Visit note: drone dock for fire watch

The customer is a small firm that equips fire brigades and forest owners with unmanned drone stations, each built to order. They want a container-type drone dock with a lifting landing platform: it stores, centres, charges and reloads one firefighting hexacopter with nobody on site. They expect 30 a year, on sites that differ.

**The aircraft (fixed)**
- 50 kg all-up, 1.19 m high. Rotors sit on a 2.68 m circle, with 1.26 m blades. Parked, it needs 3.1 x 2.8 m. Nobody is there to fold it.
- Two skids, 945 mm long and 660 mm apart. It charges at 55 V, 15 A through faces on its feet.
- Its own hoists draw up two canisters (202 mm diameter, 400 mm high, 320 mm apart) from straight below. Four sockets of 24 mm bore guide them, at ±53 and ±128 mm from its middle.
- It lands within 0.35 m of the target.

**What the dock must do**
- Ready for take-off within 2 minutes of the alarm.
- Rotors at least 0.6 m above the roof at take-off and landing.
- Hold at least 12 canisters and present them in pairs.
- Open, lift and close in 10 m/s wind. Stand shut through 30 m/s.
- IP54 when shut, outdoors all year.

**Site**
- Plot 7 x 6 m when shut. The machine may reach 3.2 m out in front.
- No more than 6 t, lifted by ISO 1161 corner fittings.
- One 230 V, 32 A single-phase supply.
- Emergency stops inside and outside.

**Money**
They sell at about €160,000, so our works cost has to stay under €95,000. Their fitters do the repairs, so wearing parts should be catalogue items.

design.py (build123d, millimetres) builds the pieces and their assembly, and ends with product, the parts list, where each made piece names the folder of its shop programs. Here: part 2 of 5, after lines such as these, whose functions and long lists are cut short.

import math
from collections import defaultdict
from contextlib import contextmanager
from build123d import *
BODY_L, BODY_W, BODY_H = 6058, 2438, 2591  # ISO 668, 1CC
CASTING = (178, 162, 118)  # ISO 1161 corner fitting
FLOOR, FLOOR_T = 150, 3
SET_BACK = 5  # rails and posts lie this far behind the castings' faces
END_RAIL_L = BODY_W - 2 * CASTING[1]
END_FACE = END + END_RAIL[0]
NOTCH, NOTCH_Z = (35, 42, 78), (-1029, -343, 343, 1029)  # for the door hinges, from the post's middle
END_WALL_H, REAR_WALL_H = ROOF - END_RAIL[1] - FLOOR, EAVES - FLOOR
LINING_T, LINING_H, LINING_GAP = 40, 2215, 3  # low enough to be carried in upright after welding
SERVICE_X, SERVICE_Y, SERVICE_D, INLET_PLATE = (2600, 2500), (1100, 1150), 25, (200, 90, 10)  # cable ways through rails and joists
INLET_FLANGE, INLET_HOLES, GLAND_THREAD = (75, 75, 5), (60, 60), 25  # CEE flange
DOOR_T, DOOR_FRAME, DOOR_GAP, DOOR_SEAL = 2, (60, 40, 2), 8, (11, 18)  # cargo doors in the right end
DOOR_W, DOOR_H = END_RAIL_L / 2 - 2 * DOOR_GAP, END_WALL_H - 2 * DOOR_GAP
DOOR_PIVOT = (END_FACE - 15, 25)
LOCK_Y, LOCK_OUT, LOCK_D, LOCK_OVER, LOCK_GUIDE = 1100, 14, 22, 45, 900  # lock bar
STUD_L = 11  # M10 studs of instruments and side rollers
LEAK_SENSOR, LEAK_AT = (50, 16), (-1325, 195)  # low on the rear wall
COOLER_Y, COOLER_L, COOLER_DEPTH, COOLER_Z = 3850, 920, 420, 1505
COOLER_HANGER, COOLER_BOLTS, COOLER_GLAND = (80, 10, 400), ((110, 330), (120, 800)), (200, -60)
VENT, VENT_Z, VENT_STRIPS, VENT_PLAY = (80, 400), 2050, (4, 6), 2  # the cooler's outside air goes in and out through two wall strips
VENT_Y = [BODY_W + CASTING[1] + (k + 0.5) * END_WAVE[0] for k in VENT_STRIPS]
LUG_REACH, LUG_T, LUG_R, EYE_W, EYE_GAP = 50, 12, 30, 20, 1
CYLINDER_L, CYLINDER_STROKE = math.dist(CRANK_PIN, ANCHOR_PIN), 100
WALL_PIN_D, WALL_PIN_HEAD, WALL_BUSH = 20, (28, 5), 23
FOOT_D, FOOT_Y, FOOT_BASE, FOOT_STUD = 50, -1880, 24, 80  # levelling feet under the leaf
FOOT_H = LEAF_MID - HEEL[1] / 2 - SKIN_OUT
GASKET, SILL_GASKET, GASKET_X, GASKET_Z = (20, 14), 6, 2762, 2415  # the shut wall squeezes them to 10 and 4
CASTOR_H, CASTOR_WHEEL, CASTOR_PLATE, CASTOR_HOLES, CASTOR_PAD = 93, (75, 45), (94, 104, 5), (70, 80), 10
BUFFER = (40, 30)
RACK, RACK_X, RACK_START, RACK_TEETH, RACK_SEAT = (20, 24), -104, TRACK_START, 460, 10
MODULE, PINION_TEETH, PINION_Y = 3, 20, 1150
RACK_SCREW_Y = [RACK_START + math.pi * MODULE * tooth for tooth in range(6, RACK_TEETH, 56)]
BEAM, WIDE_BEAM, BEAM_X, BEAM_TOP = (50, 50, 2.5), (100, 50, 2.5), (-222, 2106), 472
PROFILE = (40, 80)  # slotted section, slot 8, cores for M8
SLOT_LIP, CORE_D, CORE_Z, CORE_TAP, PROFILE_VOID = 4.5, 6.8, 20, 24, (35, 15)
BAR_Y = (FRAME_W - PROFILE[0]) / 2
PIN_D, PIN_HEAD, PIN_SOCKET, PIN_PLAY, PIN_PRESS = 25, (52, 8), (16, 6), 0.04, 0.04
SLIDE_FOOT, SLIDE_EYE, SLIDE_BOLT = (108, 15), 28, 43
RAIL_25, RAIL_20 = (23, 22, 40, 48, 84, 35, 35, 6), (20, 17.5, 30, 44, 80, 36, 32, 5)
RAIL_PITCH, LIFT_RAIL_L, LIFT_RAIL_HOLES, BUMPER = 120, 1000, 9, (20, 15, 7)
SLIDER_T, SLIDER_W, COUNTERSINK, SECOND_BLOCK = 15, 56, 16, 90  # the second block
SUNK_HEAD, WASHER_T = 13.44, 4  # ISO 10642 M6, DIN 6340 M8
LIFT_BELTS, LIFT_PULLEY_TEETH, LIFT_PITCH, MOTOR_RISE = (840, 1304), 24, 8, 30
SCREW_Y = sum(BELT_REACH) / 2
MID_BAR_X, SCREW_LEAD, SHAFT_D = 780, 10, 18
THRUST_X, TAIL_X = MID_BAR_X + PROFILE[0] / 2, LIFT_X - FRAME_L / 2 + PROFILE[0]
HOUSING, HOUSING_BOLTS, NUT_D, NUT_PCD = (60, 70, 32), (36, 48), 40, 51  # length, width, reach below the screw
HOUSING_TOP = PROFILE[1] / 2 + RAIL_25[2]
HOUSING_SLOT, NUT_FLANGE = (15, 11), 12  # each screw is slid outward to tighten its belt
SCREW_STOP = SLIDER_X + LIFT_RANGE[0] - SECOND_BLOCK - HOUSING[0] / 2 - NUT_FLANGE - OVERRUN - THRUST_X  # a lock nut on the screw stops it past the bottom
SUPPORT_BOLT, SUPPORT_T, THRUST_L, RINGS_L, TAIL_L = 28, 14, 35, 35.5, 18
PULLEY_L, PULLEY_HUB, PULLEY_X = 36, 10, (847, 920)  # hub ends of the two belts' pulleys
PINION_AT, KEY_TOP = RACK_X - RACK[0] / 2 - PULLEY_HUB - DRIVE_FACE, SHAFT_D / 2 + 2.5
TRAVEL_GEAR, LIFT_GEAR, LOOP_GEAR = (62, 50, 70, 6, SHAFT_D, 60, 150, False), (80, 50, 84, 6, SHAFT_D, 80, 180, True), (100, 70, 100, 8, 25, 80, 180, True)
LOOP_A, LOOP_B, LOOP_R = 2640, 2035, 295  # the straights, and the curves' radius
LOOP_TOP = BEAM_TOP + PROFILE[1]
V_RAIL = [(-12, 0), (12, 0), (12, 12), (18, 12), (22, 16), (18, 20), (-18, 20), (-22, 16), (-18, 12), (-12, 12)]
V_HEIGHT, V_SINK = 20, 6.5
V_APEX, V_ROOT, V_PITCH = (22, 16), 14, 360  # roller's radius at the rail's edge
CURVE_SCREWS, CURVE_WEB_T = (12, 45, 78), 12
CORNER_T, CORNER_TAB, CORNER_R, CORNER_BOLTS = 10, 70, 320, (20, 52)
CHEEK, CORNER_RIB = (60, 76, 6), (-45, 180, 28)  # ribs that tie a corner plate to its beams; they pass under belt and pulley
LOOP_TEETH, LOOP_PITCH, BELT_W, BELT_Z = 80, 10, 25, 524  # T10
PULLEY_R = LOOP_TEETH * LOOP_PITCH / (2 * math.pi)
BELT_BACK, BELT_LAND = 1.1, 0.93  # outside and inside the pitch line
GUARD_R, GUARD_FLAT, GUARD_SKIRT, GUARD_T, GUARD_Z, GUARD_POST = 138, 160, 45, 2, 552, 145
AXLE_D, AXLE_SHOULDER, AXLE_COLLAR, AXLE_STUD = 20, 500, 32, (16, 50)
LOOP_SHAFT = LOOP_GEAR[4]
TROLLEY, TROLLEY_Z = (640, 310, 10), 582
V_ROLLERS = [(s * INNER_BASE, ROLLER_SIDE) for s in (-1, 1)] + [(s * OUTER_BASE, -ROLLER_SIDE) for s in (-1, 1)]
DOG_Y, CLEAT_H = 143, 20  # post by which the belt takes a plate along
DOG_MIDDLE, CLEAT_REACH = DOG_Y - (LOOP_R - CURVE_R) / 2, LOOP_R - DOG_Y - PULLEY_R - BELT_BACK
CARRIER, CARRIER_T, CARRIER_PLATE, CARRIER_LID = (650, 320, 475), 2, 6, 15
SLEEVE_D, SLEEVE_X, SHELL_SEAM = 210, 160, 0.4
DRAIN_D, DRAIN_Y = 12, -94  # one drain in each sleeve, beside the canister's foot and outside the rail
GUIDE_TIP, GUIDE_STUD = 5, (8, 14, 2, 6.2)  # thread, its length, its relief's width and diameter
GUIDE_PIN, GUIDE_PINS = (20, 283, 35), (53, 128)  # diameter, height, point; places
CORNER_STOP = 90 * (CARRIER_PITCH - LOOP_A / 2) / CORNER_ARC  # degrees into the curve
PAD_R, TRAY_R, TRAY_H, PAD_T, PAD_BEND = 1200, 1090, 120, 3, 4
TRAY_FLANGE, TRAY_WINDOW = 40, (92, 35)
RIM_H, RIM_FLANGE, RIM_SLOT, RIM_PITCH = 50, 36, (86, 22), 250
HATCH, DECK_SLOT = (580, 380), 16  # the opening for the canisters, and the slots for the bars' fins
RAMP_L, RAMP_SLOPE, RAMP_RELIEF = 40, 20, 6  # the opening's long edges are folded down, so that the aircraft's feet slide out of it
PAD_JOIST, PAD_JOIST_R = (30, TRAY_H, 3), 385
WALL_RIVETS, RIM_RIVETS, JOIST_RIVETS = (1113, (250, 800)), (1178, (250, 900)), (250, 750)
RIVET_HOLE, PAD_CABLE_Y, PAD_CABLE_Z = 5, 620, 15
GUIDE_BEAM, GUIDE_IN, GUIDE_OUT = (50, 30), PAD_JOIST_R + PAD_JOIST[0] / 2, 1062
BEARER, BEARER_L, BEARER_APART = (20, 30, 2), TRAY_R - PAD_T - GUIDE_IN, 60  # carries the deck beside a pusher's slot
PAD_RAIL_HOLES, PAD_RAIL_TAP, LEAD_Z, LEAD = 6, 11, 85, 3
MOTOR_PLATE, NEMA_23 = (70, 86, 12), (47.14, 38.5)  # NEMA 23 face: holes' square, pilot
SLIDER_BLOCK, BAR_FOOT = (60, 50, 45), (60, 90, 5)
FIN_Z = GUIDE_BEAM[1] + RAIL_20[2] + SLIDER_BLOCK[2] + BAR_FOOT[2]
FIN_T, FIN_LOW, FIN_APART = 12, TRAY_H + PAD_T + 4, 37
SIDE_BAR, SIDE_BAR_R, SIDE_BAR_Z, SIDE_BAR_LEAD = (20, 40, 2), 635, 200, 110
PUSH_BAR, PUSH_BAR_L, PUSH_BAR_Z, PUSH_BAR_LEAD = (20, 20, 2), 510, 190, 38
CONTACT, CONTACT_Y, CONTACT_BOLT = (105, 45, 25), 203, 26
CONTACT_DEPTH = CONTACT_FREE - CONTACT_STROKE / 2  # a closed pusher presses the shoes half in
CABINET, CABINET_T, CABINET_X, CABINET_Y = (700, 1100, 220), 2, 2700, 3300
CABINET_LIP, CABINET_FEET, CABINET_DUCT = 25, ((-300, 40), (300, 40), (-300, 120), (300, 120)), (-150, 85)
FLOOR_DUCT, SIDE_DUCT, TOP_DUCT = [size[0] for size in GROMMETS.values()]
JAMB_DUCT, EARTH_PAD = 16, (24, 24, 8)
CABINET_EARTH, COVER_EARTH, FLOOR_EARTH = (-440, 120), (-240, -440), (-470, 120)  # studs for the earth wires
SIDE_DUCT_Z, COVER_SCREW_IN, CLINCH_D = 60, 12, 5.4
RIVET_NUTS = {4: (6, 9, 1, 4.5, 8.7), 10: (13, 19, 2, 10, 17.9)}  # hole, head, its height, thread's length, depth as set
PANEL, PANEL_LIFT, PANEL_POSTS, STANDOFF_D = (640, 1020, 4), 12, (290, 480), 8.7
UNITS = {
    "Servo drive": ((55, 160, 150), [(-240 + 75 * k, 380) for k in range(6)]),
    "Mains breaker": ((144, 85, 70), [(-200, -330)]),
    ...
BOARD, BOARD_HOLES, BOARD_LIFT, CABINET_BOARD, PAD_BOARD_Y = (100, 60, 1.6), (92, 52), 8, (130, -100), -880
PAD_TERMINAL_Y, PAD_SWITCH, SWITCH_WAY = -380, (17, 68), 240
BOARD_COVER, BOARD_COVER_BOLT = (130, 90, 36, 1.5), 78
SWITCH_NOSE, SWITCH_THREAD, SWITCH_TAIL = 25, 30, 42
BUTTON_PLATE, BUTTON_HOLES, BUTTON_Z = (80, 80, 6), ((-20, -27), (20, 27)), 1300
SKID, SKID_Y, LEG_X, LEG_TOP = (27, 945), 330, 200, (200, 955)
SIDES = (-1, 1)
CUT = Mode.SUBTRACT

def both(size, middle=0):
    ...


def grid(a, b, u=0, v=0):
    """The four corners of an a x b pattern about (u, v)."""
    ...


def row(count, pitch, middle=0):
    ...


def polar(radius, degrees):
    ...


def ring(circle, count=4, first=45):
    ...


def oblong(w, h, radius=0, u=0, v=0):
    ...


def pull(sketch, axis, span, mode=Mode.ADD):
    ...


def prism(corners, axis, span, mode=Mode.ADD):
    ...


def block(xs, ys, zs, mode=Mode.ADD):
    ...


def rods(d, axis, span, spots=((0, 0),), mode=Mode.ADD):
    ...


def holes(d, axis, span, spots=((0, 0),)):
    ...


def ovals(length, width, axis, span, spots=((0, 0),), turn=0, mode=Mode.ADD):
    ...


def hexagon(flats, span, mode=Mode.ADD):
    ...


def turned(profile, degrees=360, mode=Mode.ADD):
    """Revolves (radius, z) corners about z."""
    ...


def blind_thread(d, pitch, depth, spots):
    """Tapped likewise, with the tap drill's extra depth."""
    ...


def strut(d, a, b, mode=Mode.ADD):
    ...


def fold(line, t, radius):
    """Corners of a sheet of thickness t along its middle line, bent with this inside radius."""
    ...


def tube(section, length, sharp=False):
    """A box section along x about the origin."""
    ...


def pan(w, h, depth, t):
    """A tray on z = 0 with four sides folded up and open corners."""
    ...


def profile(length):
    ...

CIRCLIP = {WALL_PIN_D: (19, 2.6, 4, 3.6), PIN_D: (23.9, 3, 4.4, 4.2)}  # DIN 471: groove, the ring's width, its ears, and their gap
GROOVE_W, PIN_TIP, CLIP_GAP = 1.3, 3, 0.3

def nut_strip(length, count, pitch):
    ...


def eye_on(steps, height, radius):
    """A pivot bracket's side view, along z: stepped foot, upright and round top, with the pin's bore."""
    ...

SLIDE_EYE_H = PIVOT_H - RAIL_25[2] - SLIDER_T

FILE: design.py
def make_slide_bracket():
    with BuildPart() as bracket:
        eye_on([SLIDE_FOOT], SLIDE_EYE_H, SLIDE_EYE)
        holes(9, "Y", (0, SLIDE_FOOT[1]), [(s * SLIDE_BOLT, 0) for s in SIDES])
    return bracket.part


def countersunk(spots, faces):
    """M6 clearance holes through a slider plate, with countersinks for ISO 10642 on these faces."""
    for face in faces:
        with Locations(*[Location((x, y, face * SLIDER_T / 2), (0 if face > 0 else 180, 0, 0)) for x, y in spots]):
            CounterSinkHole(3.3, COUNTERSINK / 2, SLIDER_T, 90)


def make_upper_slider():
    with BuildPart() as plate:
        prism(oblong(SLIDE_FOOT[0] + 6, SLIDER_W, 4), "Z", both(SLIDER_T))
        countersunk(grid(*RAIL_25[5:7]), [1])
        holes(8, "Z", both(SLIDER_T), [(s * SLIDE_BOLT, 0) for s in SIDES])
    return plate.part


def make_lower_slider():
    """Countersunk on both faces, so that it serves the near and the far side."""
    (x0, x1), w, tongue = both(HOUSING[0] + 8, -SECOND_BLOCK), SLIDER_W / 2, BAR_Y - SCREW_Y
    front, tip = SLIDE_FOOT[0] / 2 + 3, tongue + HOUSING[1] / 2 + 8
    with BuildPart() as plate:
        prism([(x0, -w, 4), (front, -w, 4), (front, w, 4), (x1, tip, 4), (x0, tip, 4)], "Z", both(SLIDER_T))
        countersunk(grid(*RAIL_25[5:7]) + grid(*RAIL_25[5:7], -SECOND_BLOCK), SIDES)
        holes(8, "Z", both(SLIDER_T), [(s * SLIDE_BOLT, 0) for s in SIDES])
        ovals(*HOUSING_SLOT, "Z", both(SLIDER_T), grid(*HOUSING_BOLTS, -SECOND_BLOCK, tongue), 90, CUT)
    return plate.part


def make_nut_housing():
    length, w, below = HOUSING
    with BuildPart() as housing:  # the screw runs along z, and y points up
        block(both(w), (-below, HOUSING_TOP), both(length))
        holes(NUT_D, "Z", both(length))
        blind_thread(6, 1, 12, [Location((u, v, length / 2)) for u, v in ring(NUT_PCD)])
        blind_thread(8, 1.25, 17, [Location((u, HOUSING_TOP, v), (-90, 0, 0)) for u, v in grid(*HOUSING_BOLTS[::-1])])
    return housing.part


# ======== Payload loop
def v_holes(length):
    return row(int((length - 100) // V_PITCH) + 1, V_PITCH)


def make_long_loop_beam():
    with BuildPart() as beam:
        profile(LOOP_A)
    return beam.part


def make_short_loop_beam():
    with BuildPart() as beam:
        profile(LOOP_B)
    return beam.part


def make_long_loop_strip():
    return nut_strip(LOOP_A - 40, len(v_holes(LOOP_A)), V_PITCH)


def make_short_loop_strip():
    return nut_strip(LOOP_B - 40, len(v_holes(LOOP_B)), V_PITCH)


CORNER_HOLES = [spot for reach in CORNER_BOLTS for spot in ((LOOP_R, -reach), (-reach, LOOP_R))]
LOOP_SWITCH = polar(LOOP_R - DOG_Y, CORNER_STOP)


def corner_plate(lobe=()):
    """About the curve's centre, with the curve between +x and +y."""
    rods(2 * CORNER_R, "Z", (-CORNER_T, 0))
    block((0, CORNER_R), (0, CORNER_R), (-CORNER_T, 0), Mode.INTERSECT)
    prism([(0, 0), (0, CORNER_R), (-CORNER_TAB, CORNER_R, 8), (-CORNER_TAB, -CORNER_TAB, 20), *lobe, (CORNER_R, -CORNER_TAB, 8), (CORNER_R, 0)], "Z", (-CORNER_T, 0))
    holes(9, "Z", (-CORNER_T, 0), CORNER_HOLES)
    holes(12, "Z", (-CORNER_T, 0), [LOOP_SWITCH])  # M12 x 1 for the index switch


def make_idler_plate():
    with BuildPart() as plate:
        corner_plate()
        ovals(22, 16.5, "Z", (-CORNER_T, 0), turn=45, mode=CUT)  # the axle slides outward to tighten the belt
    return plate.part


def make_drive_plate():
    with BuildPart() as plate:
        corner_plate([(-20, -CORNER_TAB, 10), (-20, -GUARD_POST - 18, 15), (20, -GUARD_POST - 18, 15), (20, -CORNER_TAB, 10)])
        holes(LOOP_GEAR[1] + 0.5, "Z", (-CORNER_T, 0))
        holes(9, "Z", (-CORNER_T, 0), ring(LOOP_GEAR[2]))
        holes(6, "Z", (-CORNER_T, 0), [(0, -GUARD_POST)])
    return plate.part


def make_corner_cheek():
    w, h, t = CHEEK
    with BuildPart() as plate:  # about its upright middle line, on the corner plate
        block(both(w), (0, h), (0, t))
        holes(9, "Z", (0, t), [(0, PROFILE[1] / 2 + s * CORE_Z) for s in SIDES])
    return plate.part


def make_corner_rib():
    (start, knee, low), (_, h, t) = CORNER_RIB, CHEEK
    end = LOOP_R - PROFILE[0] / 2 - t
    with BuildPart() as rib:
        prism([(start, 0), (end, 0), (end, h), (end - 15, h), (knee, low), (start, low, 10)], "Z", both(t))
    return rib.part


def make_curve_web():
    with BuildPart() as web:
        turned(oblong(CURVE_WEB_T, PROFILE[1], 0, LOOP_R, PROFILE[1] / 2), 90)
        blind_thread(6, 1, 14, [Location((*polar(LOOP_R, a), PROFILE[1])) for a in CURVE_SCREWS])
    return web.part


def make_idler_axle():
    shoulder, top, r, root = AXLE_SHOULDER - BEAM_TOP, GUARD_Z - BEAM_TOP, (AXLE_D - PIN_PLAY) / 2, CIRCLIP[AXLE_D][0] / 2
    groove = shoulder + IDLER_L + CLIP_GAP
    stud, length, collar = AXLE_STUD[0] / 2, AXLE_STUD[1], AXLE_COLLAR / 2
    with BuildPart() as axle:  # M16 below the collar
        turned([(0, -length), (stud - 1.5, -length), (stud, 1.5 - length), (stud, 0), (collar, 0), (collar, shoulder - 1), (collar - 1, shoulder), (r, shoulder), (r, groove), (root, groove),
                (root, groove + GROOVE_W), (r, groove + GROOVE_W), (r, top - 1), (r - 1, top), (0, top)])
        blind_thread(6, 1, 12, [Location((0, 0, top))])
    return axle.part


IDLER_L = 2 * (BELT_Z - AXLE_SHOULDER)


def make_pulley_guard():
    t, flat = GUARD_T, GUARD_FLAT - 2 * GUARD_T
    half = flat * math.tan(math.radians(22.5))
    with BuildPart() as skirt:
        prism(fold([(flat - 10, t / 2), (GUARD_FLAT - t / 2, t / 2), (GUARD_FLAT - t / 2, t - GUARD_SKIRT)], t, t), "Y", both(2 * half - 6))
    with BuildPart() as guard:
        rods(2 * GUARD_R, "Z", (0, t))
        prism([(GUARD_R, 0), (0, 0), (0, GUARD_R), (-half, GUARD_R), (1 - flat, half), (1 - flat, -half), (-half, 1 - flat), (half, 1 - flat), (GUARD_R, -half)], "Z", (0, t))
        with PolarLocations(0, 3, 180, 90, endpoint=True):
            add(skirt.part)
        holes(6.6, "Z", (0, t), [(0, 0), (0, -GUARD_POST)])
    return guard.part


DRAINS = [(s * SLEEVE_X, DRAIN_Y) for s in SIDES]


def make_trolley_plate():
    length, w, t = TROLLEY
    with BuildPart() as plate:
        ovals(length, w, "Z", (0, t))
        holes(10, "Z", (0, t), V_ROLLERS)
        holes(DRAIN_D, "Z", (0, t), DRAINS)
        ovals(14, 8.6, "Z", (0, t), [(0, DOG_MIDDLE)], 90, CUT)  # the dog is clamped with the plate on a curve; on the straights the belt gives by 4
    return plate.part


DOG_L = TROLLEY_Z - BELT_Z - CLEAT_H / 2
SHELL_H = CARRIER[2] - CARRIER_PLATE - CARRIER_LID


def make_carrier_shell():
    length, w, _ = CARRIER
    with BuildPart() as shell:
        ovals(length, w, "Z", (0, SHELL_H))
        ovals(length - 2 * CARRIER_T, w - 2 * CARRIER_T, "Z", (0, SHELL_H), mode=CUT)
        block(both(SHELL_SEAM), (0, w), (0, SHELL_H), CUT)  # welded seam
    return shell.part


def make_carrier_bottom():
    with BuildPart() as plate:
        ovals(*CARRIER[:2], "Z", (0, CARRIER_PLATE))
        holes(19, "Z", (0, CARRIER_PLATE), [*V_ROLLERS, (0, DOG_MIDDLE)])  # seats on the rollers' nuts, and clears the dog's screw
        holes(DRAIN_D, "Z", (0, CARRIER_PLATE), DRAINS)
    return plate.part


PIN_SPOTS = grid(2 * GUIDE_PINS[0], 2 * GUIDE_PINS[1])


def make_carrier_top():
    with BuildPart() as plate:
        ovals(*CARRIER[:2], "Z", (0, CARRIER_LID))
        holes(SLEEVE_D - 2 * CARRIER_T, "Z", (0, CARRIER_LID), [(s * SLEEVE_X, 0) for s in SIDES])
        holes(8, "Z", (0, CARRIER_LID), PIN_SPOTS)
    return plate.part


def make_carrier_sleeve():
    with BuildPart() as sleeve:
        rods(SLEEVE_D, "Z", (0, SHELL_H))
        holes(SLEEVE_D - 2 * CARRIER_T, "Z", (0, SHELL_H))
    return sleeve.part


def make_guide_pin():
    (d, h, point), (stud, length, relief, neck) = GUIDE_PIN, GUIDE_STUD
    with BuildPart() as pin:  # M8 below z = 0
        turned([(0, -length), (stud / 2 - 1, -length), (stud / 2, 1 - length), (stud / 2, -relief), (neck / 2, -relief), (neck / 2, 0),
                (d / 2, 0), (d / 2, h - point), (GUIDE_TIP / 2, h), (0, h)])
    return pin.part


# ======== Landing pad. Walls, rims and guides are drawn on the +x side and turned four times about the pad's middle
def make_tray_wall():
    t = PAD_T
    with BuildPart() as wall:
        prism(fold([(TRAY_R - t / 2, 0), (TRAY_R - t / 2, TRAY_H - t / 2), (TRAY_R + TRAY_FLANGE, TRAY_H - t / 2)], t, PAD_BEND), "Y", (t - TRAY_R, TRAY_R))
        block((TRAY_R - t, PAD_R), both(TRAY_WINDOW[0]), (TRAY_WINDOW[1], TRAY_H), CUT)
        holes(RIVET_HOLE, "Z", (TRAY_H - t, TRAY_H), [(WALL_RIVETS[0], s * y) for y in WALL_RIVETS[1] for s in SIDES])
        holes(6, "X", (TRAY_R - t, TRAY_R), [(s * y, z) for y, z in ((1005, 35), (1005, 90), (760, 35), (760, 90), (550, 40), (460, 40), (250, 35), (250, 90)) for s in SIDES])
    return wall.part


def make_pad_rim():
    t, low = PAD_T, TRAY_H - PAD_T
    with BuildPart() as rim:
        prism(fold([(PAD_R - RIM_FLANGE, low + t / 2), (PAD_R - t / 2, low + t / 2), (PAD_R - t / 2, low + RIM_H)], t, PAD_BEND), "Y", both(2 * (PAD_R - RIM_FLANGE - 1)))
        block((PAD_R - t, PAD_R), (t - PAD_R, PAD_R), (low + t + PAD_BEND + 1, low + RIM_H))
        ovals(*RIM_SLOT, "X", (PAD_R - t, PAD_R), [(y, low + 28) for y in row(9, RIM_PITCH)], mode=CUT)
        holes(4, "X", (PAD_R - t, PAD_R), [spot for s in SIDES for spot in grid(18, 18, s * 1090, low + 28)])
        holes(RIVET_HOLE, "Z", (low, TRAY_H), [(RIM_RIVETS[0], s * y) for y in RIM_RIVETS[1] for s in SIDES])
    return rim.part


DECK_RIVETS = [spot for r, places in (WALL_RIVETS, RIM_RIVETS) for p in places for s in SIDES for spot in ((s * p, r), (s * r, p))]
DECK_RIVETS += [(s * PAD_JOIST_R, y) for y in JOIST_RIVETS for s in SIDES] + [(0, PAD_JOIST_R)]


def make_deck_half():
    edge = PAD_R - PAD_T - PAD_BEND - 0.5
    brink, middle, (reach, drop) = HATCH[1] / 2, PAD_T / 2, polar(RAMP_L, RAMP_SLOPE)
    root = brink + RAMP_RELIEF
    with BuildPart() as deck:
        block((-edge, edge), (DECK_SLOT / 2, edge), (0, PAD_T))
        block(both(HATCH[0]), (0, root), (0, PAD_T), CUT)
        prism(fold([(root, middle), (brink, middle), (brink - reach, middle - drop)], PAD_T, PAD_BEND), "X", both(HATCH[0] - 2 * RAMP_RELIEF))
        holes(RAMP_RELIEF, "Z", (0, PAD_T), [(x, root) for x in both(HATCH[0] - RAMP_RELIEF)])
        ovals(2 * GUIDE_OUT, DECK_SLOT, "Z", (-RAMP_L, PAD_T), [(s * FIN_APART, 0) for s in SIDES], 90, CUT)
        holes(RIVET_HOLE, "Z", (0, PAD_T), DECK_RIVETS)
    return deck.part


def pad_tube(length, rivets):
    tube(PAD_JOIST, length, sharp=True)
    holes(RIVET_HOLE, "Z", (TRAY_H / 2 - 10, TRAY_H / 2), [(x, 0) for x in rivets])
    holes(10, "Y", (0, PAD_JOIST[0] / 2), [(0, LEAD_Z - TRAY_H / 2)])  # seat of the lead screw's bush


def make_pad_joist():
    w = PAD_JOIST[0]
    with BuildPart() as joist:
        pad_tube(2 * (TRAY_R - PAD_T), [s * x for x in JOIST_RIVETS for s in SIDES])
        holes(9, "Z", (-TRAY_H / 2, 0), [(s * BAR_Y, 0) for s in SIDES])
        holes(16, "Z", (0, TRAY_H / 2), [(s * BAR_Y, 0) for s in SIDES])  # for the key
        holes(SERVICE_D, "Y", both(w), [(s * y, PAD_CABLE_Z + 5 - TRAY_H / 2) for s in SIDES for y in (PAD_CABLE_Y, SWITCH_WAY)])
        holes(3, "Y", (0, w / 2), grid(*BOARD_HOLES, -PAD_BOARD_Y))
        holes(RIVET_NUTS[4][0], "Y", (0, w / 2), [(s * BOARD_COVER_BOLT - PAD_BOARD_Y, 0) for s in SIDES] + [(-PAD_TERMINAL_Y, v) for v in ears("Terminal row")])
    return joist.part


def make_pad_header():
    with BuildPart() as header:
        pad_tube(2 * PAD_JOIST_R - PAD_JOIST[0], [0])
        holes(12, "Y", both(PAD_JOIST[0]), [(-PAD_SWITCH[0], PAD_SWITCH[1] - TRAY_H / 2)])  # M12 x 1 for the pusher's switch
    return header.part


def make_deck_bearer():
    with BuildPart() as bearer:
        tube(BEARER, BEARER_L, sharp=True)
    return bearer.part


GUIDE_MID = (GUIDE_IN + GUIDE_OUT) / 2
RAIL_SCREW_X = row(PAD_RAIL_HOLES, RAIL_PITCH, GUIDE_MID)


def make_guide_beam():
    w, h = GUIDE_BEAM
    with BuildPart() as beam:
        block((GUIDE_IN, TRAY_R - PAD_T), both(w), both(h))
        blind_thread(5, 0.8, PAD_RAIL_TAP, [Pos(x, 0, h / 2) for x in RAIL_SCREW_X])
        holes(18, "Y", both(w), [(PAD_CABLE_Y, PAD_CABLE_Z - h / 2)])
    return beam.part


def make_motor_plate():
    w, h, t = MOTOR_PLATE
    low = GUIDE_BEAM[1] - LEAD_Z
    with BuildPart() as plate:
        prism([(-w / 2, low), (w / 2, low), (w / 2, low + h, 4), (-w / 2, low + h, 4)], "Z", (0, t))
        holes(NEMA_23[1], "Z", (0, t))
        holes(5.5, "Z", (0, t), grid(NEMA_23[0], NEMA_23[0]))
    return plate.part


def make_slider_block():
    with BuildPart() as slider:
        Box(*SLIDER_BLOCK)
        holes(20, "X", both(SLIDER_BLOCK[0]), [(0, LEAD_Z - GUIDE_BEAM[1] - RAIL_20[2] - SLIDER_BLOCK[2] / 2)])  # M20 x 1.5 for the nut
        holes(5.5, "Z", both(SLIDER_BLOCK[2]), grid(*RAIL_20[5:7]))
    return slider.part


def make_bar_foot():
    with BuildPart() as foot:
        prism(oblong(*BAR_FOOT[:2], 3), "Z", (-BAR_FOOT[2], 0))
        holes(5.5, "Z", (-BAR_FOOT[2], 0), grid(*RAIL_20[5:7]))
    return foot.part


def make_side_fin():
    x, seat = -SIDE_BAR_LEAD, SIDE_BAR_Z - SIDE_BAR[1] / 2
    with BuildPart() as fin:
        prism([(-30, FIN_Z), (30, FIN_Z), (30, FIN_LOW), (x + 45, SIDE_BAR_Z + 5), (x + SIDE_BAR[0] / 2, SIDE_BAR_Z + 5), (x + SIDE_BAR[0] / 2, seat),
               (x - 5, seat), (x - 5, FIN_LOW), (-30, FIN_LOW)], "Y", both(FIN_T))
    return fin.part


def make_side_bar():
    with BuildPart() as bar:
        tube(SIDE_BAR, 2 * PAD_R)
    return bar.part


def make_pusher_fin():
    x, top = PUSH_BAR[0] / 2 - PUSH_BAR_LEAD, PUSH_BAR_Z + PUSH_BAR[1] / 2
    with BuildPart() as fin:
        prism([(x, FIN_Z), (30, FIN_Z), (30, FIN_LOW), (130, FIN_LOW), (130, FIN_LOW + 12), (x + 20, top), (x, top)], "Y", both(FIN_T))
    return fin.part


CONTACT_SCREWS = [s * CONTACT_Y + t * CONTACT_BOLT for s in SIDES for t in SIDES]


def make_pusher_bar():
    with BuildPart() as bar:
        tube(PUSH_BAR, PUSH_BAR_L)
        holes(5.5, "Y", both(PUSH_BAR[0]), [(x, 0) for x in CONTACT_SCREWS])
    return bar.part


def make_contact_block():
    with BuildPart() as body:
        Box(*CONTACT)
        holes(5.5, "Z", both(CONTACT[2]), [(s * CONTACT_BOLT, 0) for s in SIDES])
    return body.part


# ======== Cabinet and boards
def ears(name):
    return both(UNITS[name][0][1] + 14)


def unit_holes(name):
    return [(u, v + ear) for u, v in UNITS[name][1] for ear in ears(name)]


COVER_SCREWS = [(s, v) for s in SIDES for v in (-400, 400)]


def make_cabinet():
    w, h, deep = CABINET
    with BuildPart() as body:
        pan(w, h, deep, CABINET_T)
        holes(STANDOFF_D, "Z", (0, CABINET_T), grid(2 * PANEL_POSTS[0], 2 * PANEL_POSTS[1]))
        holes(8.5, "Y", (-h / 2, CABINET_T - h / 2), CABINET_FEET)
        holes(FLOOR_DUCT, "Y", (-h / 2, CABINET_T - h / 2), [CABINET_DUCT])
        holes(TOP_DUCT, "Y", (h / 2 - CABINET_T, h / 2), [CABINET_DUCT])
        holes(SIDE_DUCT, "X", (-w / 2, CABINET_T - w / 2), [(SIDE_DUCT_Z - h / 2, CABINET_DUCT[1])])
        holes(6, "X", (w / 2 - CABINET_T, w / 2), [CABINET_EARTH])
        holes(CLINCH_D, "X", both(w), [(v, deep - COVER_SCREW_IN) for s, v in COVER_SCREWS[:2]])
        for v in (-250, 250):  # vents
            ovals(100, 6, "X", both(w), [(v, z) for z in row(6, 14, 100)], mode=CUT)
    return body.part


def make_cabinet_cover():
    w, h, _ = CABINET
    t = CABINET_T
    with BuildPart() as cover:
        pan(w + 2 * t, h - 2 * t, CABINET_LIP, t)
        for s in SIDES:  # only the upright sides lap over the cabinet
            block(both(w), (s * (h / 2 - 3 * t), s * h), (0, CABINET_LIP), CUT)
        holes(6, "Z", (0, t), [COVER_EARTH])
        holes(4.5, "X", both(w + 2 * t), [(v, 2 * t + COVER_SCREW_IN) for s, v in COVER_SCREWS[:2]])
    return cover.part


def make_cabinet_panel():
    with BuildPart() as panel:
        prism(oblong(*PANEL[:2], 6), "Z", (0, PANEL[2]))
        holes(6.6, "Z", (0, PANEL[2]), grid(2 * PANEL_POSTS[0], 2 * PANEL_POSTS[1]))
        holes(4, "Z", (0, PANEL[2]), [spot for name in UNITS for spot in unit_holes(name)])
        holes(3, "Z", (0, PANEL[2]), grid(*BOARD_HOLES, *CABINET_BOARD))
    return panel.part


def make_earth_pad():
    with BuildPart() as pad:  # its face stays bare under the lug
        prism(oblong(*EARTH_PAD[:2], 3), "Z", (-EARTH_PAD[2], 0))
        holes(6, "Z", (-EARTH_PAD[2], 0))
    return pad.part


def make_node_board():
    with BuildPart() as board:
        block(both(BOARD[0]), both(BOARD[1]), (0, BOARD[2]))
        holes(3.2, "Z", (0, BOARD[2]), grid(*BOARD_HOLES))
    return board.part


def make_board_cover():
    w, h, deep, t = BOARD_COVER
    half = [(BOARD_COVER_BOLT + 8, t / 2), (w / 2, t / 2), (w / 2, deep)]
    with BuildPart() as cover:
        prism(fold(half + [(-u, v) for u, v in half[::-1]], t, t), "Y", both(h))
        holes(5.2, "Z", (0, t), [(s * BOARD_COVER_BOLT, 0) for s in SIDES])
    return cover.part


# ======== Standard parts
CAP_HEADS = {3: (5.5, 2.5), 4: (7, 3), 5: (8.5, 4), 6: (10, 5), 8: (13, 6)}  # head, key
NUTS = {6: (10, 5.2), 8: (13, 6.8), 10: (16, 8.4), 16: (24, 14.8), 20: (30, 10)}  # flats, height


def cap_screw(d, length):
    head, key = CAP_HEADS[d]
    with BuildPart() as screw:
        rods(d, "Z", (-length, 0))
        rods(head, "Z", (0, d))
        hexagon(key, (d / 2, d), CUT)
    return screw.part


def button_screw(length):
    with BuildPart() as screw:
        turned([(0, -length), (4, -length), (4, 0), (7, 0), (7, 1.2), (3.4, 4.4), (0, 4.4)])
        hexagon(5, (1.4, 4.4), CUT)
    return screw.part


def countersunk_screw(length):
    with BuildPart() as screw:
        turned([(0, -length), (3, -length), (3, 3 - SUNK_HEAD / 2), (SUNK_HEAD / 2, 0), (0, 0)])
        hexagon(4, (-2.5, 0), CUT)
    return screw.part


def set_screw(length):
    with BuildPart() as screw:
        rods(6, "Z", (-length, 0))
        hexagon(3, (-3.5, 0), CUT)
    return screw.part


def nut(d):
    flats, h = NUTS[d]
    with BuildPart() as body:
        hexagon(flats, (0, h))
        holes(d, "Z", (0, h))
    return body.part


def lock_nut(d):
    flats, h = NUTS[d]
    with BuildPart() as body:
        hexagon(flats, (0, h))
        rods(flats - 1, "Z", (h, h + 0.3 * d))  # holds the nylon ring
        holes(d, "Z", (0, h + 0.3 * d))
    return body.part


def rivet_nut(d, grip):
    """As set, with its head on z = 0."""
    hole, head, h, thread, depth = RIVET_NUTS[d]
    r, neck, collar = hole / 2 - 0.05, d / 2 + 0.35, 0.675 * hole
    with BuildPart() as body:
        turned([(neck, h), (head / 2, h), (head / 2, 0), (r, 0), (r, -grip), (collar, -grip), (collar, -grip - h), (r, -grip - h), (r, -depth),
                (d / 2, -depth), (d / 2, thread - depth), (neck, thread - depth)])
    return body.part


def make_clinch_nut():
    with BuildPart() as body:
        turned([(2, -0.9), (CLINCH_D / 2, -0.9), (CLINCH_D / 2, 0), (3.95, 0), (3.95, 2), (2, 2)])
    return body.part


def make_clinch_stud():
    with BuildPart() as stud:
        rods(6, "Z", (0, 16))
    return stud.part


EARTH_WIRE = (26.5, 0, 2.8)  # where the wire enters a lug


def make_earth_lug():
    with BuildPart() as ring_lug:
        rods(12, "Z", (0, 1))
        block((0, 14), both(4.8), (0, 1))
        rods(6.7, "X", (13, EARTH_WIRE[0]), [EARTH_WIRE[1:]])
        holes(6.4, "Z", (0, 1))
    return ring_lug.part


def grommet(hole, wall, lip):
    """The wall lies below z = 0. Its membrane, which is pierced for each cable and grips it, is left off"""
    r = hole / 2
    with BuildPart() as body:
        turned([(r - lip, 2), (r + lip, 2), (r + lip, 0), (r, 0), (r, -wall), (r + lip, -wall), (r + lip, -wall - 2), (r - lip, -wall - 2)])
    return body.part


def slot_nut():
    with BuildPart() as body:
        prism([(-6.75, 0), (-6.75, -4), (-4.35, -6.4), (4.35, -6.4), (6.75, -4), (6.75, 0), (3.9, 0), (3.9, 1.2), (-3.9, 1.2), (-3.9, 0)], "X", both(22))
        holes(8, "Z", (-7, 2))
    return body.part


def sleeve(bore, outside, length):
    with BuildPart() as body:
        rods(outside, "Z", (0, length))
        holes(bore, "Z", (0, length))
    return body.part


def conduit(d, length):
    """Bedded in sealant in a hole of this diameter."""
    return sleeve(d - 2, d - 0.1, length)


def circlip(d):
    groove, wide, ear, gap = CIRCLIP[d]
    inner, ear_x = groove / 2, gap / 2 + 2
    with BuildPart() as clip:
        with BuildSketch() as flat:
            with Locations((0, 0.2 * wide)):
                Circle(inner + 0.8 * wide)  # off centre: the ring thins toward its ears
            with Locations(*[(s * ear_x, -0.6 * inner) for s in SIDES]):
                Rectangle(4, inner + ear, align=(Align.CENTER, Align.MAX))
            Circle(inner + ear, mode=Mode.INTERSECT)
            Circle(inner, mode=CUT)
            Rectangle(gap, inner + 2 * ear, align=(Align.CENTER, Align.MAX), mode=CUT)
            fillet(flat.vertices(), 0.15 * wide)
            with Locations(*[(s * ear_x, -math.sqrt((inner + ear - 2) ** 2 - ear_x**2)) for s in SIDES]):
                Circle(1, mode=CUT)  # for the pliers
        extrude(flat.sketch, amount=1.2)
    return clip.part


def standoff(d, flats, length, stud):
    with BuildPart() as body:
        hexagon(flats, (0, length))
        rods(d, "Z", (-stud, 0))
        holes(d, "Z", (length - min(length - 1, 14), length))
    return body.part


def make_rail_bumper():
    d, h, seat = BUMPER
    with BuildPart() as bumper:
        turned([(3.1, 0), (d / 2, 0), (d / 2, h, 2), (5.5, h), (5.5, seat), (3.1, seat)])
    return bumper.part

def make_deck_rivet():
    with BuildPart() as rivet:
        turned([(1.5, 2), (3.2, 1.6), (5, 0.7), (5, 0), (2.4, 0), (2.4, -2 * PAD_T), (3.5, -2 * PAD_T), (3.5, -2 * PAD_T - 2), (2.6, -2 * PAD_T - 4.8), (1.5, -2 * PAD_T - 4.8)])
    return rivet.part


def make_buffer():
    d, h = BUFFER
    with BuildPart() as buffer:
        turned([(0, -23), (4, -23), (4, 0), (d / 2, 0), (d / 2, h, 3), (0, h)])
    return buffer.part


def make_leaf_foot():
    top = FOOT_H - FOOT_BASE
    with BuildPart() as foot:  # z points to the ground, from the leaf's skin
        turned([(0, top - FOOT_STUD), (5, top - FOOT_STUD), (5, top + 10), (10, top + 12), (FOOT_D / 2, FOOT_H - 4), (FOOT_D / 2, FOOT_H), (0, FOOT_H)])
        hexagon(13, (top, top + 6))
    return foot.part


def proximity_switch():
    with BuildPart() as switch:  # senses along +z
        rods(12, "Z", (-SWITCH_THREAD, SWITCH_NOSE))
        rods(10, "Z", (-SWITCH_TAIL, -SWITCH_THREAD))
    return switch.part


def make_switch_nut():
    with BuildPart() as body:
        hexagon(17, (0, 4))
        holes(12, "Z", (0, 4))
    return body.part


def make_leak_sensor():
    d, h = LEAK_SENSOR
    with BuildPart() as sensor:
        turned([(0, 0), (d / 2, 0), (d / 2, h, 4), (8, h), (8, h - 3), (0, h - 3)])
    return sensor.part


# ======== Bought units of shell and wall
def corner_casting(hand):
    """The outer corner is the origin; it reaches inward along hand * x, y and z."""
    length, w, h = CASTING
    x = hand * 98
    with BuildPart() as casting:
        block((0, hand * length), (0, w), (0, h))
        chamfer(casting.edges().filter_by(Axis.Z).filter_by(lambda e: abs(e.center().X) < 1), 5)
        block((hand * 20, hand * (length - 12)), (18, w - 12), (28, h - 10), CUT)
        ovals(80, 51, "Y", (0, 20), [(x, h / 2 + 8)], 90, CUT)
        ovals(80, 51, "X", (0, hand * 22), [(89, h / 2 + 8)], 90, CUT)
        ovals(124.5, 63.5, "Z", (0, 30), [(hand * 101.5, 89)], 0, CUT)
    return casting.part


def lining(w):
    with BuildPart() as panel:
        Box(w - LINING_GAP, LINING_T, LINING_H - LINING_GAP)
    return panel.part


def make_cooler_lining():
    middle, height = 1.5 * BODY_W + END_RAIL_L / 4, FLOOR + LINING_H / 2
    with BuildPart() as panel:
        add(lining(END_RAIL_L / 2))
        for y in VENT_Y:
            prism(oblong(*VENT, 5, y - middle, VENT_Z - height), "Y", both(LINING_T), CUT)
    return panel.part


def make_door_seal():
    """A frame round the door's edge; it is drawn as thick as it is free, but for the side that meets the other door's."""
    thick, deep = DOOR_SEAL
    with BuildPart() as seal:
        block((-DOOR_W / 2 - DOOR_GAP, DOOR_W / 2 + thick), both(DOOR_H + 2 * thick), (10, 10 + deep))
        block(both(DOOR_W), both(DOOR_H), (10, 10 + deep), CUT)
    return seal.part


def gasket(length, deep=GASKET[1], w=GASKET[0]):
    with BuildPart() as strip:
        prism([(-w / 2, 0), (w / 2, 0), (w / 2, deep, 4), (-w / 2, deep, 4)], "X", both(length))
    return strip.part


def make_door_hinge_lugs():
    x, y = DOOR_PIVOT[0] - END_FACE, DOOR_PIVOT[1] - SET_BACK
    with BuildPart() as lugs:
        for s in SIDES:
            block((-NOTCH[0] - x, -x), (-y, NOTCH[1] - y), (s * 25, s * NOTCH[2] / 2))
        rods(12, "Z", both(50))
    return lugs.part


def make_door_hinge_blade():
    face, door = END_FACE - DOOR_PIVOT[0], CASTING[1] + DOOR_GAP + 5 - DOOR_PIVOT[1]
    with BuildPart() as blade:
        rods(26, "Z", both(49))
        prism([(0, -6), (face + 9, 0), (face + 9, door + 150), (face, door + 150), (face, door), (face + 1, door), (face + 1, 14), (0, 10)], "Z", both(49))
        holes(12.2, "Z", both(49))
    return blade.part


LOCK_END = END_WALL_H / 2 + LOCK_OVER


def make_lock_bar():
    with BuildPart() as bar:
        rods(LOCK_D, "Z", both(2 * LOCK_END + 40))
        for s in SIDES:
            rods(LOCK_D + 4, "Z", (s * (LOCK_GUIDE - 30), s * (LOCK_GUIDE - 20.3)))
            for t in SIDES:  # flats that pass the keeper's mouth after a quarter turn
                block((t * 5, t * LOCK_D), both(LOCK_D), both(44, s * LOCK_END), CUT)
        block((-4, 4), (-400, 0), both(30))
    return bar.part


def lock_block(mouth):
    with BuildPart() as body:
        prism([(-LOCK_OUT, -35), (16, -20, 4), (16, 20, 4), (-LOCK_OUT, 35)], "Z", both(40))
        holes(LOCK_D + 0.4, "Z", both(40))
        if mouth:
            block((0, 20), both(14), both(40), CUT)
    return body.part


def make_lock_catch():
    with BuildPart() as catch:  # the handle lies between its cheeks, behind a padlock
        block((-LOCK_OUT, 22), both(24, -350), both(44))
        block((-4.2, 22), both(24, -350), both(32), CUT)
        holes(10, "Z", both(44), [(11, -350)])
    return catch.part


def make_wall_cylinder():
    """Along x from its rear eye; the motor lies beside the barrel."""
    with BuildPart() as case:
        rods(44, "Y", both(EYE_W))
        block((0, 36), both(EYE_W), both(44))
        prism(oblong(186, 93, 8, 46), "X", (36, 95))
        prism(oblong(93, 93, 12), "X", (95, 370))
        rods(62, "X", (370, 385))
        rods(80, "X", (95, 170), [(96, 0)])
        prism(oblong(60, 60, 6, 96), "X", (170, 330))
        block((330, 345), both(24, 96), both(24))
        holes(40.1, "X", (110, 385))
        holes(WALL_PIN_D, "Y", both(EYE_W))
    return case.part


def make_wall_cylinder_rod():
    with BuildPart() as rod:
        rods(40, "X", (120, CYLINDER_L - 130))
        block((CYLINDER_L - 130, CYLINDER_L), both(EYE_W), both(32))
        rods(42, "Y", both(EYE_W), [(CYLINDER_L, 0)])
        holes(WALL_PIN_D, "Y", both(EYE_W), [(CYLINDER_L, 0)])
    return rod.part


def make_wall_latch():
    with BuildPart() as case:
        rods(24, "Z", (-52, 0))
        hexagon(30, (0, 4))
        holes(14.1, "Z", (-46, 4))
    return case.part


def make_wall_latch_bolt():
    with BuildPart() as bolt:
        turned([(0, -46), (7, -46), (7, 2), (4, 5), (0, 5)])
    return bolt.part


def make_air_conditioner():
    """Along y from its front end, out from the wall along x, and down from its hangers."""
    h, duct = END_WALL_H + FLOOR - COOLER_HANGER[1] - COOLER_Z, LINING_T + 15
    with BuildPart() as unit:
        prism([(0, 0), (COOLER_DEPTH + 30, 0), (COOLER_DEPTH + 30, 165 - h, 20), (0, 165 - h)], "Y", (0, COOLER_L))
        block((0, COOLER_DEPTH), (0, 650), (-h, 165 - h))
        for z in row(8, 40, -480):
            block((COOLER_DEPTH + 22, COOLER_DEPTH + 30), (60, COOLER_L - 60), both(20, z), CUT)
        for y in VENT_Y:  # ducts for the condenser's air, with louvres
            z = VENT_Z - COOLER_Z - h
            prism(oblong(VENT[0] - VENT_PLAY, VENT[1] - VENT_PLAY, 5, y - COOLER_Y, z), "X", (-duct, 0))
            for slot in row(12, 32, z):
                block((-duct, 20 - duct), both(VENT[0] - 10, y - COOLER_Y), both(26, slot), CUT)
        rods(18, "Y", (-14, 0), [COOLER_GLAND])
        holes(8, "Z", (-20, 0), [(x, y) for x in COOLER_BOLTS[0] for y in COOLER_BOLTS[1]])
    return unit.part


def mast(corners):
    """A roof instrument's turned body on an M10 stud."""
    turned([(0, -STUD_L), (5, -STUD_L), (5, 0), *corners, (0, corners[-1][1])])


def make_anemometer():
    with BuildPart() as unit:
        mast([(30, 0), (30, 6), (23, 6), (23, 105), (14, 120), (14, 190), (20, 190), (20, 212)])
        for heading in (10, 130, 250):
            strut(8, (0, 0, 200), (*polar(55, heading), 200))
            with Locations((*polar(60, heading), 200)):
                Sphere(26)
    return unit.part


def make_rain_sensor():
    with BuildPart() as unit:
        mast([(38, 0), (38, 55), (42, 55), (42, 64)])
    return unit.part


def make_weather_mast():
    with BuildPart() as unit:
        mast([(35, 0), (35, 45), (45, 72)])
    return unit.part


def make_weather_shield():
    louvres = [corner for z in row(5, 16, 104) for corner in ((68, z), (68, z + 5), (56, z + 15))]
    with BuildPart() as unit:
        turned([(0, 72), *louvres, (60, 160), (0, 160)])
    return unit.part


def make_weather_cap():
    with BuildPart() as unit:
        rods(14, "Z", (160, 186), ring(100))
        turned([(0, 186), (68, 186), (68, 202), (20, 204), (14, 222), (0, 224)])
    return unit.part


def make_beacon_base():
    with BuildPart() as unit:
        mast([(58, 0), (58, 72)])
    return unit.part


def make_beacon_ring():
    with BuildPart() as unit:
        rods(98, "Z", (72, 102))
    return unit.part


def make_beacon_dome():
    with BuildPart() as unit:
        turned([(0, 102), (49, 102), (49, 152, 42), (0, 152)])
    return unit.part


# ======== Bought units of the drives
def make_castor_fork():
    w, length, t = CASTOR_PLATE
    axle, half = CASTOR_WHEEL[0] / 2 - CASTOR_H, CASTOR_WHEEL[1] / 2 + 0.5
    with BuildPart() as fork:
        prism(oblong(w, length, 8), "Z", (-t, 0))
        for s in SIDES:
            prism([(-28, -t), (28, -t), (18, axle - 16, 12), (-18, axle - 16, 12)], "X", (s * half, s * (half + 4)))
        rods(12, "X", both(2 * half + 18), [(0, axle)])
        holes(9, "Z", (-t, 0), grid(*CASTOR_HOLES))
    return fork.part


def make_castor_wheel():
    with BuildPart() as wheel:
        r, w = CASTOR_WHEEL[0] / 2, CASTOR_WHEEL[1] / 2
        turned([(6.03, -w), (r, -w, 5), (r, w, 5), (6.03, w)])
    return wheel.part


def stud_roller(d, w, collar, stud, length):
    """A sealed track roller above z = 0 on its stud."""
    with BuildPart() as roller:
        turned([(0, -length), (stud / 2, -length), (stud / 2, 0), (stud / 2 + 4, 0), (stud / 2 + 4, collar), (d / 2, collar, 1), (d / 2, collar + w, 1), (0, collar + w)])
    return roller.part


def make_v_roller():
    z = TROLLEY_Z - LOOP_TOP - V_APEX[1]
    with BuildPart() as roller:  # hangs from the plate's underside; its M10 stud passes the plate
        turned([(0, 21), (4, 21), (5, 20), (5, 0), (9, 0), (9, 7 - z), (V_ROOT + 4, 7 - z), (V_ROOT + 4, 4 - z), (V_ROOT, -z), (V_ROOT + 4, -4 - z), (V_ROOT + 4, -7 - z), (0, -7 - z)])
        hexagon(6, (-7 - z, -2 - z), CUT)
    return roller.part


def make_rack():
    pitch, (w, h) = math.pi * MODULE, RACK
    line, lean = h - MODULE, math.tan(math.radians(20))
    gap = [(-pitch / 4 - MODULE * lean, h), (1.25 * MODULE * lean - pitch / 4, line - 1.25 * MODULE)]
    gap += [(-u, v) for u, v in gap[::-1]]
    with BuildPart() as rack:
        teeth = [((k + 0.5) * pitch + u, v) for k in range(RACK_TEETH) for u, v in gap]
        prism([(0, 0), (0, h), *teeth, (RACK_TEETH * pitch, h), (RACK_TEETH * pitch, 0)], "X", both(w))
        holes(7.5, "Z", (0, h), [(0, y - RACK_START) for y in RACK_SCREW_Y])
        holes(12, "Z", (RACK_SEAT, h), [(0, y - RACK_START) for y in RACK_SCREW_Y])
    return rack.part


def key_size(d):
    return (6, 2.5) if d < 22 else (8, 3)  # DIN 6885: width, and height above the shaft


def keyed_bore(d, span, hub, z):
    """Bore and keyway toward +x, with an M6 set screw over the key."""
    w, h = key_size(d)
    holes(d + 0.02, "Z", span)
    block((0, d / 2 + h + 0.2), both(w + 0.02), span, CUT)
    holes(6, "X", (d / 2, hub / 2), [(0, z)])


def keyed_shaft(d, span, key):
    w, h = key_size(d)
    rods(d, "Z", span)
    block((0, d / 2 + h), both(w), key)


def make_pinion():
    r = MODULE * PINION_TEETH / 2
    base, involute = r * math.cos(math.radians(20)), lambda a: math.degrees(math.tan(a) - a)
    half = lambda radius: 90 / PINION_TEETH - 0.4 + involute(math.radians(20)) - involute(math.acos(min(base / radius, 1)))
    flank = [(radius, half(radius)) for radius in (r - 1.25 * MODULE, base, r - 0.8, r + 0.5, r + 1.8, r + MODULE)]
    tooth = [(radius, -a) for radius, a in flank] + flank[::-1]
    with BuildPart() as pinion:
        prism([polar(radius, a + 360 * k / PINION_TEETH) for k in range(PINION_TEETH) for radius, a in tooth], "Z", (PULLEY_HUB, PULLEY_HUB + RACK[0]))
        rods(40, "Z", (0, PULLEY_HUB))
        keyed_bore(SHAFT_D, (0, PULLEY_HUB + RACK[0]), 40, PULLEY_HUB / 2)
    return pinion.part


def gearmotor(size, pilot, circle, bolt, shaft, motor, length, angled):
    """A servo with brake and encoder on its gearbox, below the output face z = 0; angled, the motor points along -y."""
    axis, start, spot = ("Y", size / 2, (0, -size / 2)) if angled else ("Z", size, (0, 0))
    with BuildPart() as case:
        prism(oblong(size, size, 8), "Z", (-size, 0))
        rods(pilot, "Z", (0, 4))
        prism(oblong(motor, motor, 10, *spot), axis, (-start, -start - length + 40))
        rods(motor - 6, axis, (-start - length + 40, -start - length), [spot])  # encoder cap
        prism(oblong(30, 26, 3, spot[0] + motor / 2 + 14, spot[1]), axis, (-start - length + 50, -start - length + 90))  # sockets
        holes(shaft + 0.04, "Z", (-30, 4))
        holes(shaft + 10, "Z", (-20, -10))
        holes(bolt, "Z", (-16, 0), ring(circle))
    return case.part


def gear_shaft(d, length):
    with BuildPart() as shaft:
        keyed_shaft(d, (-29, length), (9, length - 1))
        rods(d + 9, "Z", (-19.9, -10.1))
    return shaft.part


def toothed(teeth, radius, groove, span):
    """A pulley's rim with grooves of (width at the mouth, width at the floor, depth)."""
    rods(2 * radius, "Z", span)
    mouth, floor, deep = groove
    with BuildSketch() as grooves:
        with PolarLocations(radius, teeth):
            Polygon((0.5, -mouth / 2), (0.5, mouth / 2), (-deep, floor / 2), (-deep, -floor / 2), align=None)
    pull(grooves.sketch, "Z", span, CUT)


LIFT_PULLEY_R = LIFT_PULLEY_TEETH * LIFT_PITCH / (2 * math.pi) - 0.69


def make_lift_pulley():
    with BuildPart() as pulley:
        toothed(LIFT_PULLEY_TEETH, LIFT_PULLEY_R, (5.8, 3.2, 3.4), (PULLEY_HUB + 2.5, PULLEY_L - 2.5))
        rods(40, "Z", (0, PULLEY_HUB))
        for z in (PULLEY_HUB, PULLEY_L - 2.5):
            rods(68, "Z", (z, z + 2.5))
        keyed_bore(SHAFT_D, (0, PULLEY_L), 40, PULLEY_HUB / 2)
    return pulley.part


def lift_belt(centres):
    with BuildPart() as belt:  # its teeth are left off
        for radius, mode in ((LIFT_PULLEY_R + 2.2, Mode.ADD), (LIFT_PULLEY_R, CUT)):
            ovals(centres + 2 * radius, 2 * radius, "Z", both(20), [(centres / 2, 0)], mode=mode)
    return belt.part


def loop_pulley(hub):
    rim = PULLEY_R - BELT_LAND
    toothed(LOOP_TEETH, rim, (6.6, 3.6, 2.6), both(BELT_W + 4, IDLER_L / 2))
    for s in SIDES:
        z = IDLER_L / 2 + s * (BELT_W / 2 + 2)
        rods(2 * rim + 8, "Z", (z, z + s * 1.5))
        holes(2 * rim - 24, "Z", (IDLER_L / 2 + s * 4, z + s * 1.5))
    rods(hub, "Z", (0, IDLER_L))
    holes(50, "Z", (0, IDLER_L), ring(145, 6, 0))


def make_idler_pulley():
    with BuildPart() as pulley:  # with its two ball bearings
        loop_pulley(60)
        holes(AXLE_D, "Z", (0, IDLER_L))
    return pulley.part


def make_loop_pulley():
    with BuildPart() as pulley:
        loop_pulley(50)
        keyed_bore(LOOP_SHAFT, (0, IDLER_L), 50, 4)
    return pulley.part


def make_loop_belt():
    with BuildPart() as belt:  # its teeth are left off
        for radius, mode in ((PULLEY_R + BELT_BACK, Mode.ADD), (PULLEY_R - BELT_LAND, CUT)):
            prism(oblong(LOOP_A + 2 * radius, LOOP_B + 2 * radius, radius), "Z", both(BELT_W), mode)
    return belt.part


def make_belt_cleat():
    """Welded on the belt's back at y = 0; its M8 insert takes the screw from the plate."""
    with BuildPart() as cleat:
        prism([(-8, 0), (-14, -12), (-14, -CLEAT_REACH - 14, 6), (14, -CLEAT_REACH - 14, 6), (14, -12), (8, 0)], "Z", both(CLEAT_H))
        holes(8, "Z", both(CLEAT_H), [(0, -CLEAT_REACH)])
    return cleat.part


def v_rail(length):
    with BuildPart() as rail:
        prism(V_RAIL, "X", both(length))
        with Locations(*[(x, 0, V_HEIGHT) for x in v_holes(length)]):
            CounterBoreHole(3.5, 6, V_SINK)
    return rail.part


def make_curved_v_rail():
    with BuildPart() as rail:
        turned([(LOOP_R + u, v) for u, v in V_RAIL], 90)
        with Locations(*[(*polar(LOOP_R, a), V_HEIGHT) for a in CURVE_SCREWS]):
            CounterBoreHole(3.3, 5.5, V_SINK)
    return rail.part


def rail_section(size, play=0):
    w, h = size[0] / 2 + play, size[1]
    half = [(w, -play), (w, 0.45 * h), (w - 3, 0.58 * h), (w - 3, 0.68 * h), (w, 0.8 * h), (w, h + play)]
    return half + [(-u, v) for u, v in half[::-1]]


def profile_rail(size, length, count):
    d = size[7]
    with BuildPart() as rail:
        prism(rail_section(size), "X", both(length))
        with Locations(*[(x, 0, size[1]) for x in row(count, RAIL_PITCH)]):
            CounterBoreHole(d / 2 + 0.5, CAP_HEADS[d][0] / 2 + 0.5, d + 2)
    return rail.part


def rail_block(size):
    _, _, h, w, length, along, wide, d = size
    with BuildPart() as body:
        block(both(length - 26), both(w), (5, h))
        block(both(length), both(w - 2), (5, h - 2))  # end caps
        prism(rail_section(size, 0.1), "X", both(length), CUT)
        holes(d, "Z", (h - d - 2, h), grid(along, wide))
    return body.part


def make_ball_screw():
    """Along z from the shoulder that its thrust bearings seat on; M20 x 1 for their lock nut and for the stop nut, and a keyseat for the pulley."""
    tail, end = TAIL_X - THRUST_X, PULLEY_X[1] - THRUST_X
    with BuildPart() as screw:
        turned([(0, tail + 2), (10, tail + 2), (10, SCREW_STOP), (12.5, SCREW_STOP), (12.5, -45), (12, -45), (12, 0), (10, 0), (10, 45), (SHAFT_D / 2, 45), (SHAFT_D / 2, end), (0, end)])
        block((KEY_TOP - 6, KEY_TOP), both(6), both(SCREW_KEY[1], SCREW_KEY[0]), CUT)
    return screw.part


SCREW_KEY = (83, 70)  # middle and length


def make_screw_key():
    with BuildPart() as key:
        block((KEY_TOP - 6, KEY_TOP), both(6), both(SCREW_KEY[1], SCREW_KEY[0]))
    return key.part


def make_bearing_nut():
    with BuildPart() as body:
        rods(32, "Z", (0, 9))
        holes(20, "Z", (0, 9))
        with PolarLocations(16, 4):
            Box(4, 4, 20, mode=CUT)
    return body.part


def make_ball_nut():
    with BuildPart() as body:  # the flange seats on z = 0
        rods(62, "Z", (0, NUT_FLANGE))
        block(both(62), both(48), (0, NUT_FLANGE), Mode.INTERSECT)
        rods(NUT_D - 0.02, "Z", (-73, 0))
        holes(6.6, "Z", (0, NUT_FLANGE), ring(NUT_PCD))
        holes(25.2, "Z", (-73, NUT_FLANGE))
    return body.part


SUPPORT_HOLES = [(s * SUPPORT_BOLT, s * CORE_Z) for s in SIDES]


def screw_support(length, bore):
    with BuildPart() as unit:
        prism(oblong(76, 62, 6), "Z", (0, SUPPORT_T))
        rods(52, "Z", (0, length))
        turned(bore, mode=CUT)
        holes(9, "Z", (0, SUPPORT_T), SUPPORT_HOLES)
    return unit.part


def make_tail_bearing():
    return screw_support(TAIL_L, [(0, 0), (10.015, 0), (10.015, TAIL_L), (0, TAIL_L)])


def inner_rings(play):
    """Outside of the thrust bearings' inner rings and balls."""
    return [(12.2 + play, 0), (12.2 + play, 4 - play), (18 + play, 4 - play), (18 + play, 32 + play), (14 + play, 32 + play), (14 + play, RINGS_L)]


def make_thrust_bearing():
    return screw_support(THRUST_L, [(0, 0), *inner_rings(0.03), (0, RINGS_L)])


def make_thrust_rings():
    with BuildPart() as rings:
        turned([(10, 0), *inner_rings(0), (10, RINGS_L)])
    return rings.part


def make_bar_stepper():
    with BuildPart() as case:  # its face lies on z = 0; encoder and driver sit at its back
        prism(oblong(57, 57, 5), "Z", (-84, 0))
        rods(38.1, "Z", (0, 1.6))
        holes(12.04, "Z", (-40, 2))
        holes(22, "Z", (-25, -15))
        holes(5, "Z", (-12, 0), grid(NEMA_23[0], NEMA_23[0]))
    return case.part


def make_lead_screw():
    tip = GUIDE_OUT + MOTOR_PLATE[2] - GUIDE_IN
    with BuildPart() as screw:
        turned([(0, -39), (6, -39), (6, -24.9), (10.5, -24.9), (10.5, -15.1), (6, -15.1), (6, tip - 2), (3.98, tip - 2), (3.98, tip + 6), (0, tip + 6)])
    return screw.part


def make_lead_nut():
    with BuildPart() as body:
        hexagon(24, (0, 5))
        rods(20, "Z", (-30, 0))
        holes(12.2, "Z", (-30, 5))
    return body.part


def make_screw_bush():
    with BuildPart() as bush:
        turned([(4, -4.5), (5, -4.5), (5, 0), (7.5, 0), (7.5, 1), (4, 1)])
    return bush.part


def make_charging_contact():
    with BuildPart() as contact:  # an insulating case with a sprung copper shoe, as the aircraft's foot presses it in
        block(both(CONTACT[0]), both(CONTACT[1] - 5), (0, CONTACT_DEPTH - 4))
        block(both(70), both(24), (CONTACT_DEPTH - 4, CONTACT_DEPTH))
        holes(5, "Z", (0, 12), [(s * CONTACT_BOLT, 0) for s in SIDES])
    return contact.part


def make_canister():
    with BuildPart() as can:
        turned([(0, 0), (101, 0, 15), (101, 380, 40), (25, 380), (25, 400), (0, 400)])
    return can.part


# ======== Bought electrics
def panel_unit(name):
    w, h, deep = UNITS[name][0]
    with BuildPart() as unit:
        block(both(w), both(h), (0, deep - 12))
        block(both(w), both(h - 36), (0, deep))
        block(both(min(w, 30)), both(h + 26), (0, 2))  # ears
        holes(4.5, "Z", (0, 2), [(0, v) for v in ears(name)])
        holes(4, "Z", (deep - 16, deep - 12), [(u, s * (h / 2 - 9)) for u in row(min(int(w // 10), 10), 9) for s in SIDES])  # terminals
    return unit.part


def make_stop_button_box():
    with BuildPart() as box:
        prism(oblong(68, 68, 5), "Z", (0, 53))
        holes(4.5, "Z", (0, 3), BUTTON_HOLES)
        holes(8, "Z", (3, 53), BUTTON_HOLES)
    return box.part


def make_stop_button():
    with BuildPart() as button:
        turned([(0, 53), (14.5, 53), (14.5, 73), (20, 73), (20, 92, 8), (0, 92)])
    return button.part


def make_mains_inlet():
    with BuildPart() as inlet:
        prism(oblong(*INLET_FLANGE[:2], 5), "Z", (0, INLET_FLANGE[2]))
        turned([(0, 0), (35, 0), (35, 75), (29, 75), (29, 30), (0, 30)])
        holes(14, "Z", (0, 30))
        holes(5.5, "Z", (0, INLET_FLANGE[2]), grid(*INLET_HOLES))
    return inlet.part


def make_cable_gland():
    with BuildPart() as gland:
        rods(GLAND_THREAD, "Z", (-9, 0))
        hexagon(33, (0, 28))
        holes(17, "Z", (-9, 28))
    return gland.part


# ======== The aircraft, which the dock only holds; drawn about the pad's middle, on the deck
def leg_point(s, t, z):
    return s * LEG_X, t * (SKID_Y + (LEG_TOP[0] - SKID_Y) * (z - 22) / (LEG_TOP[1] - 22)), z
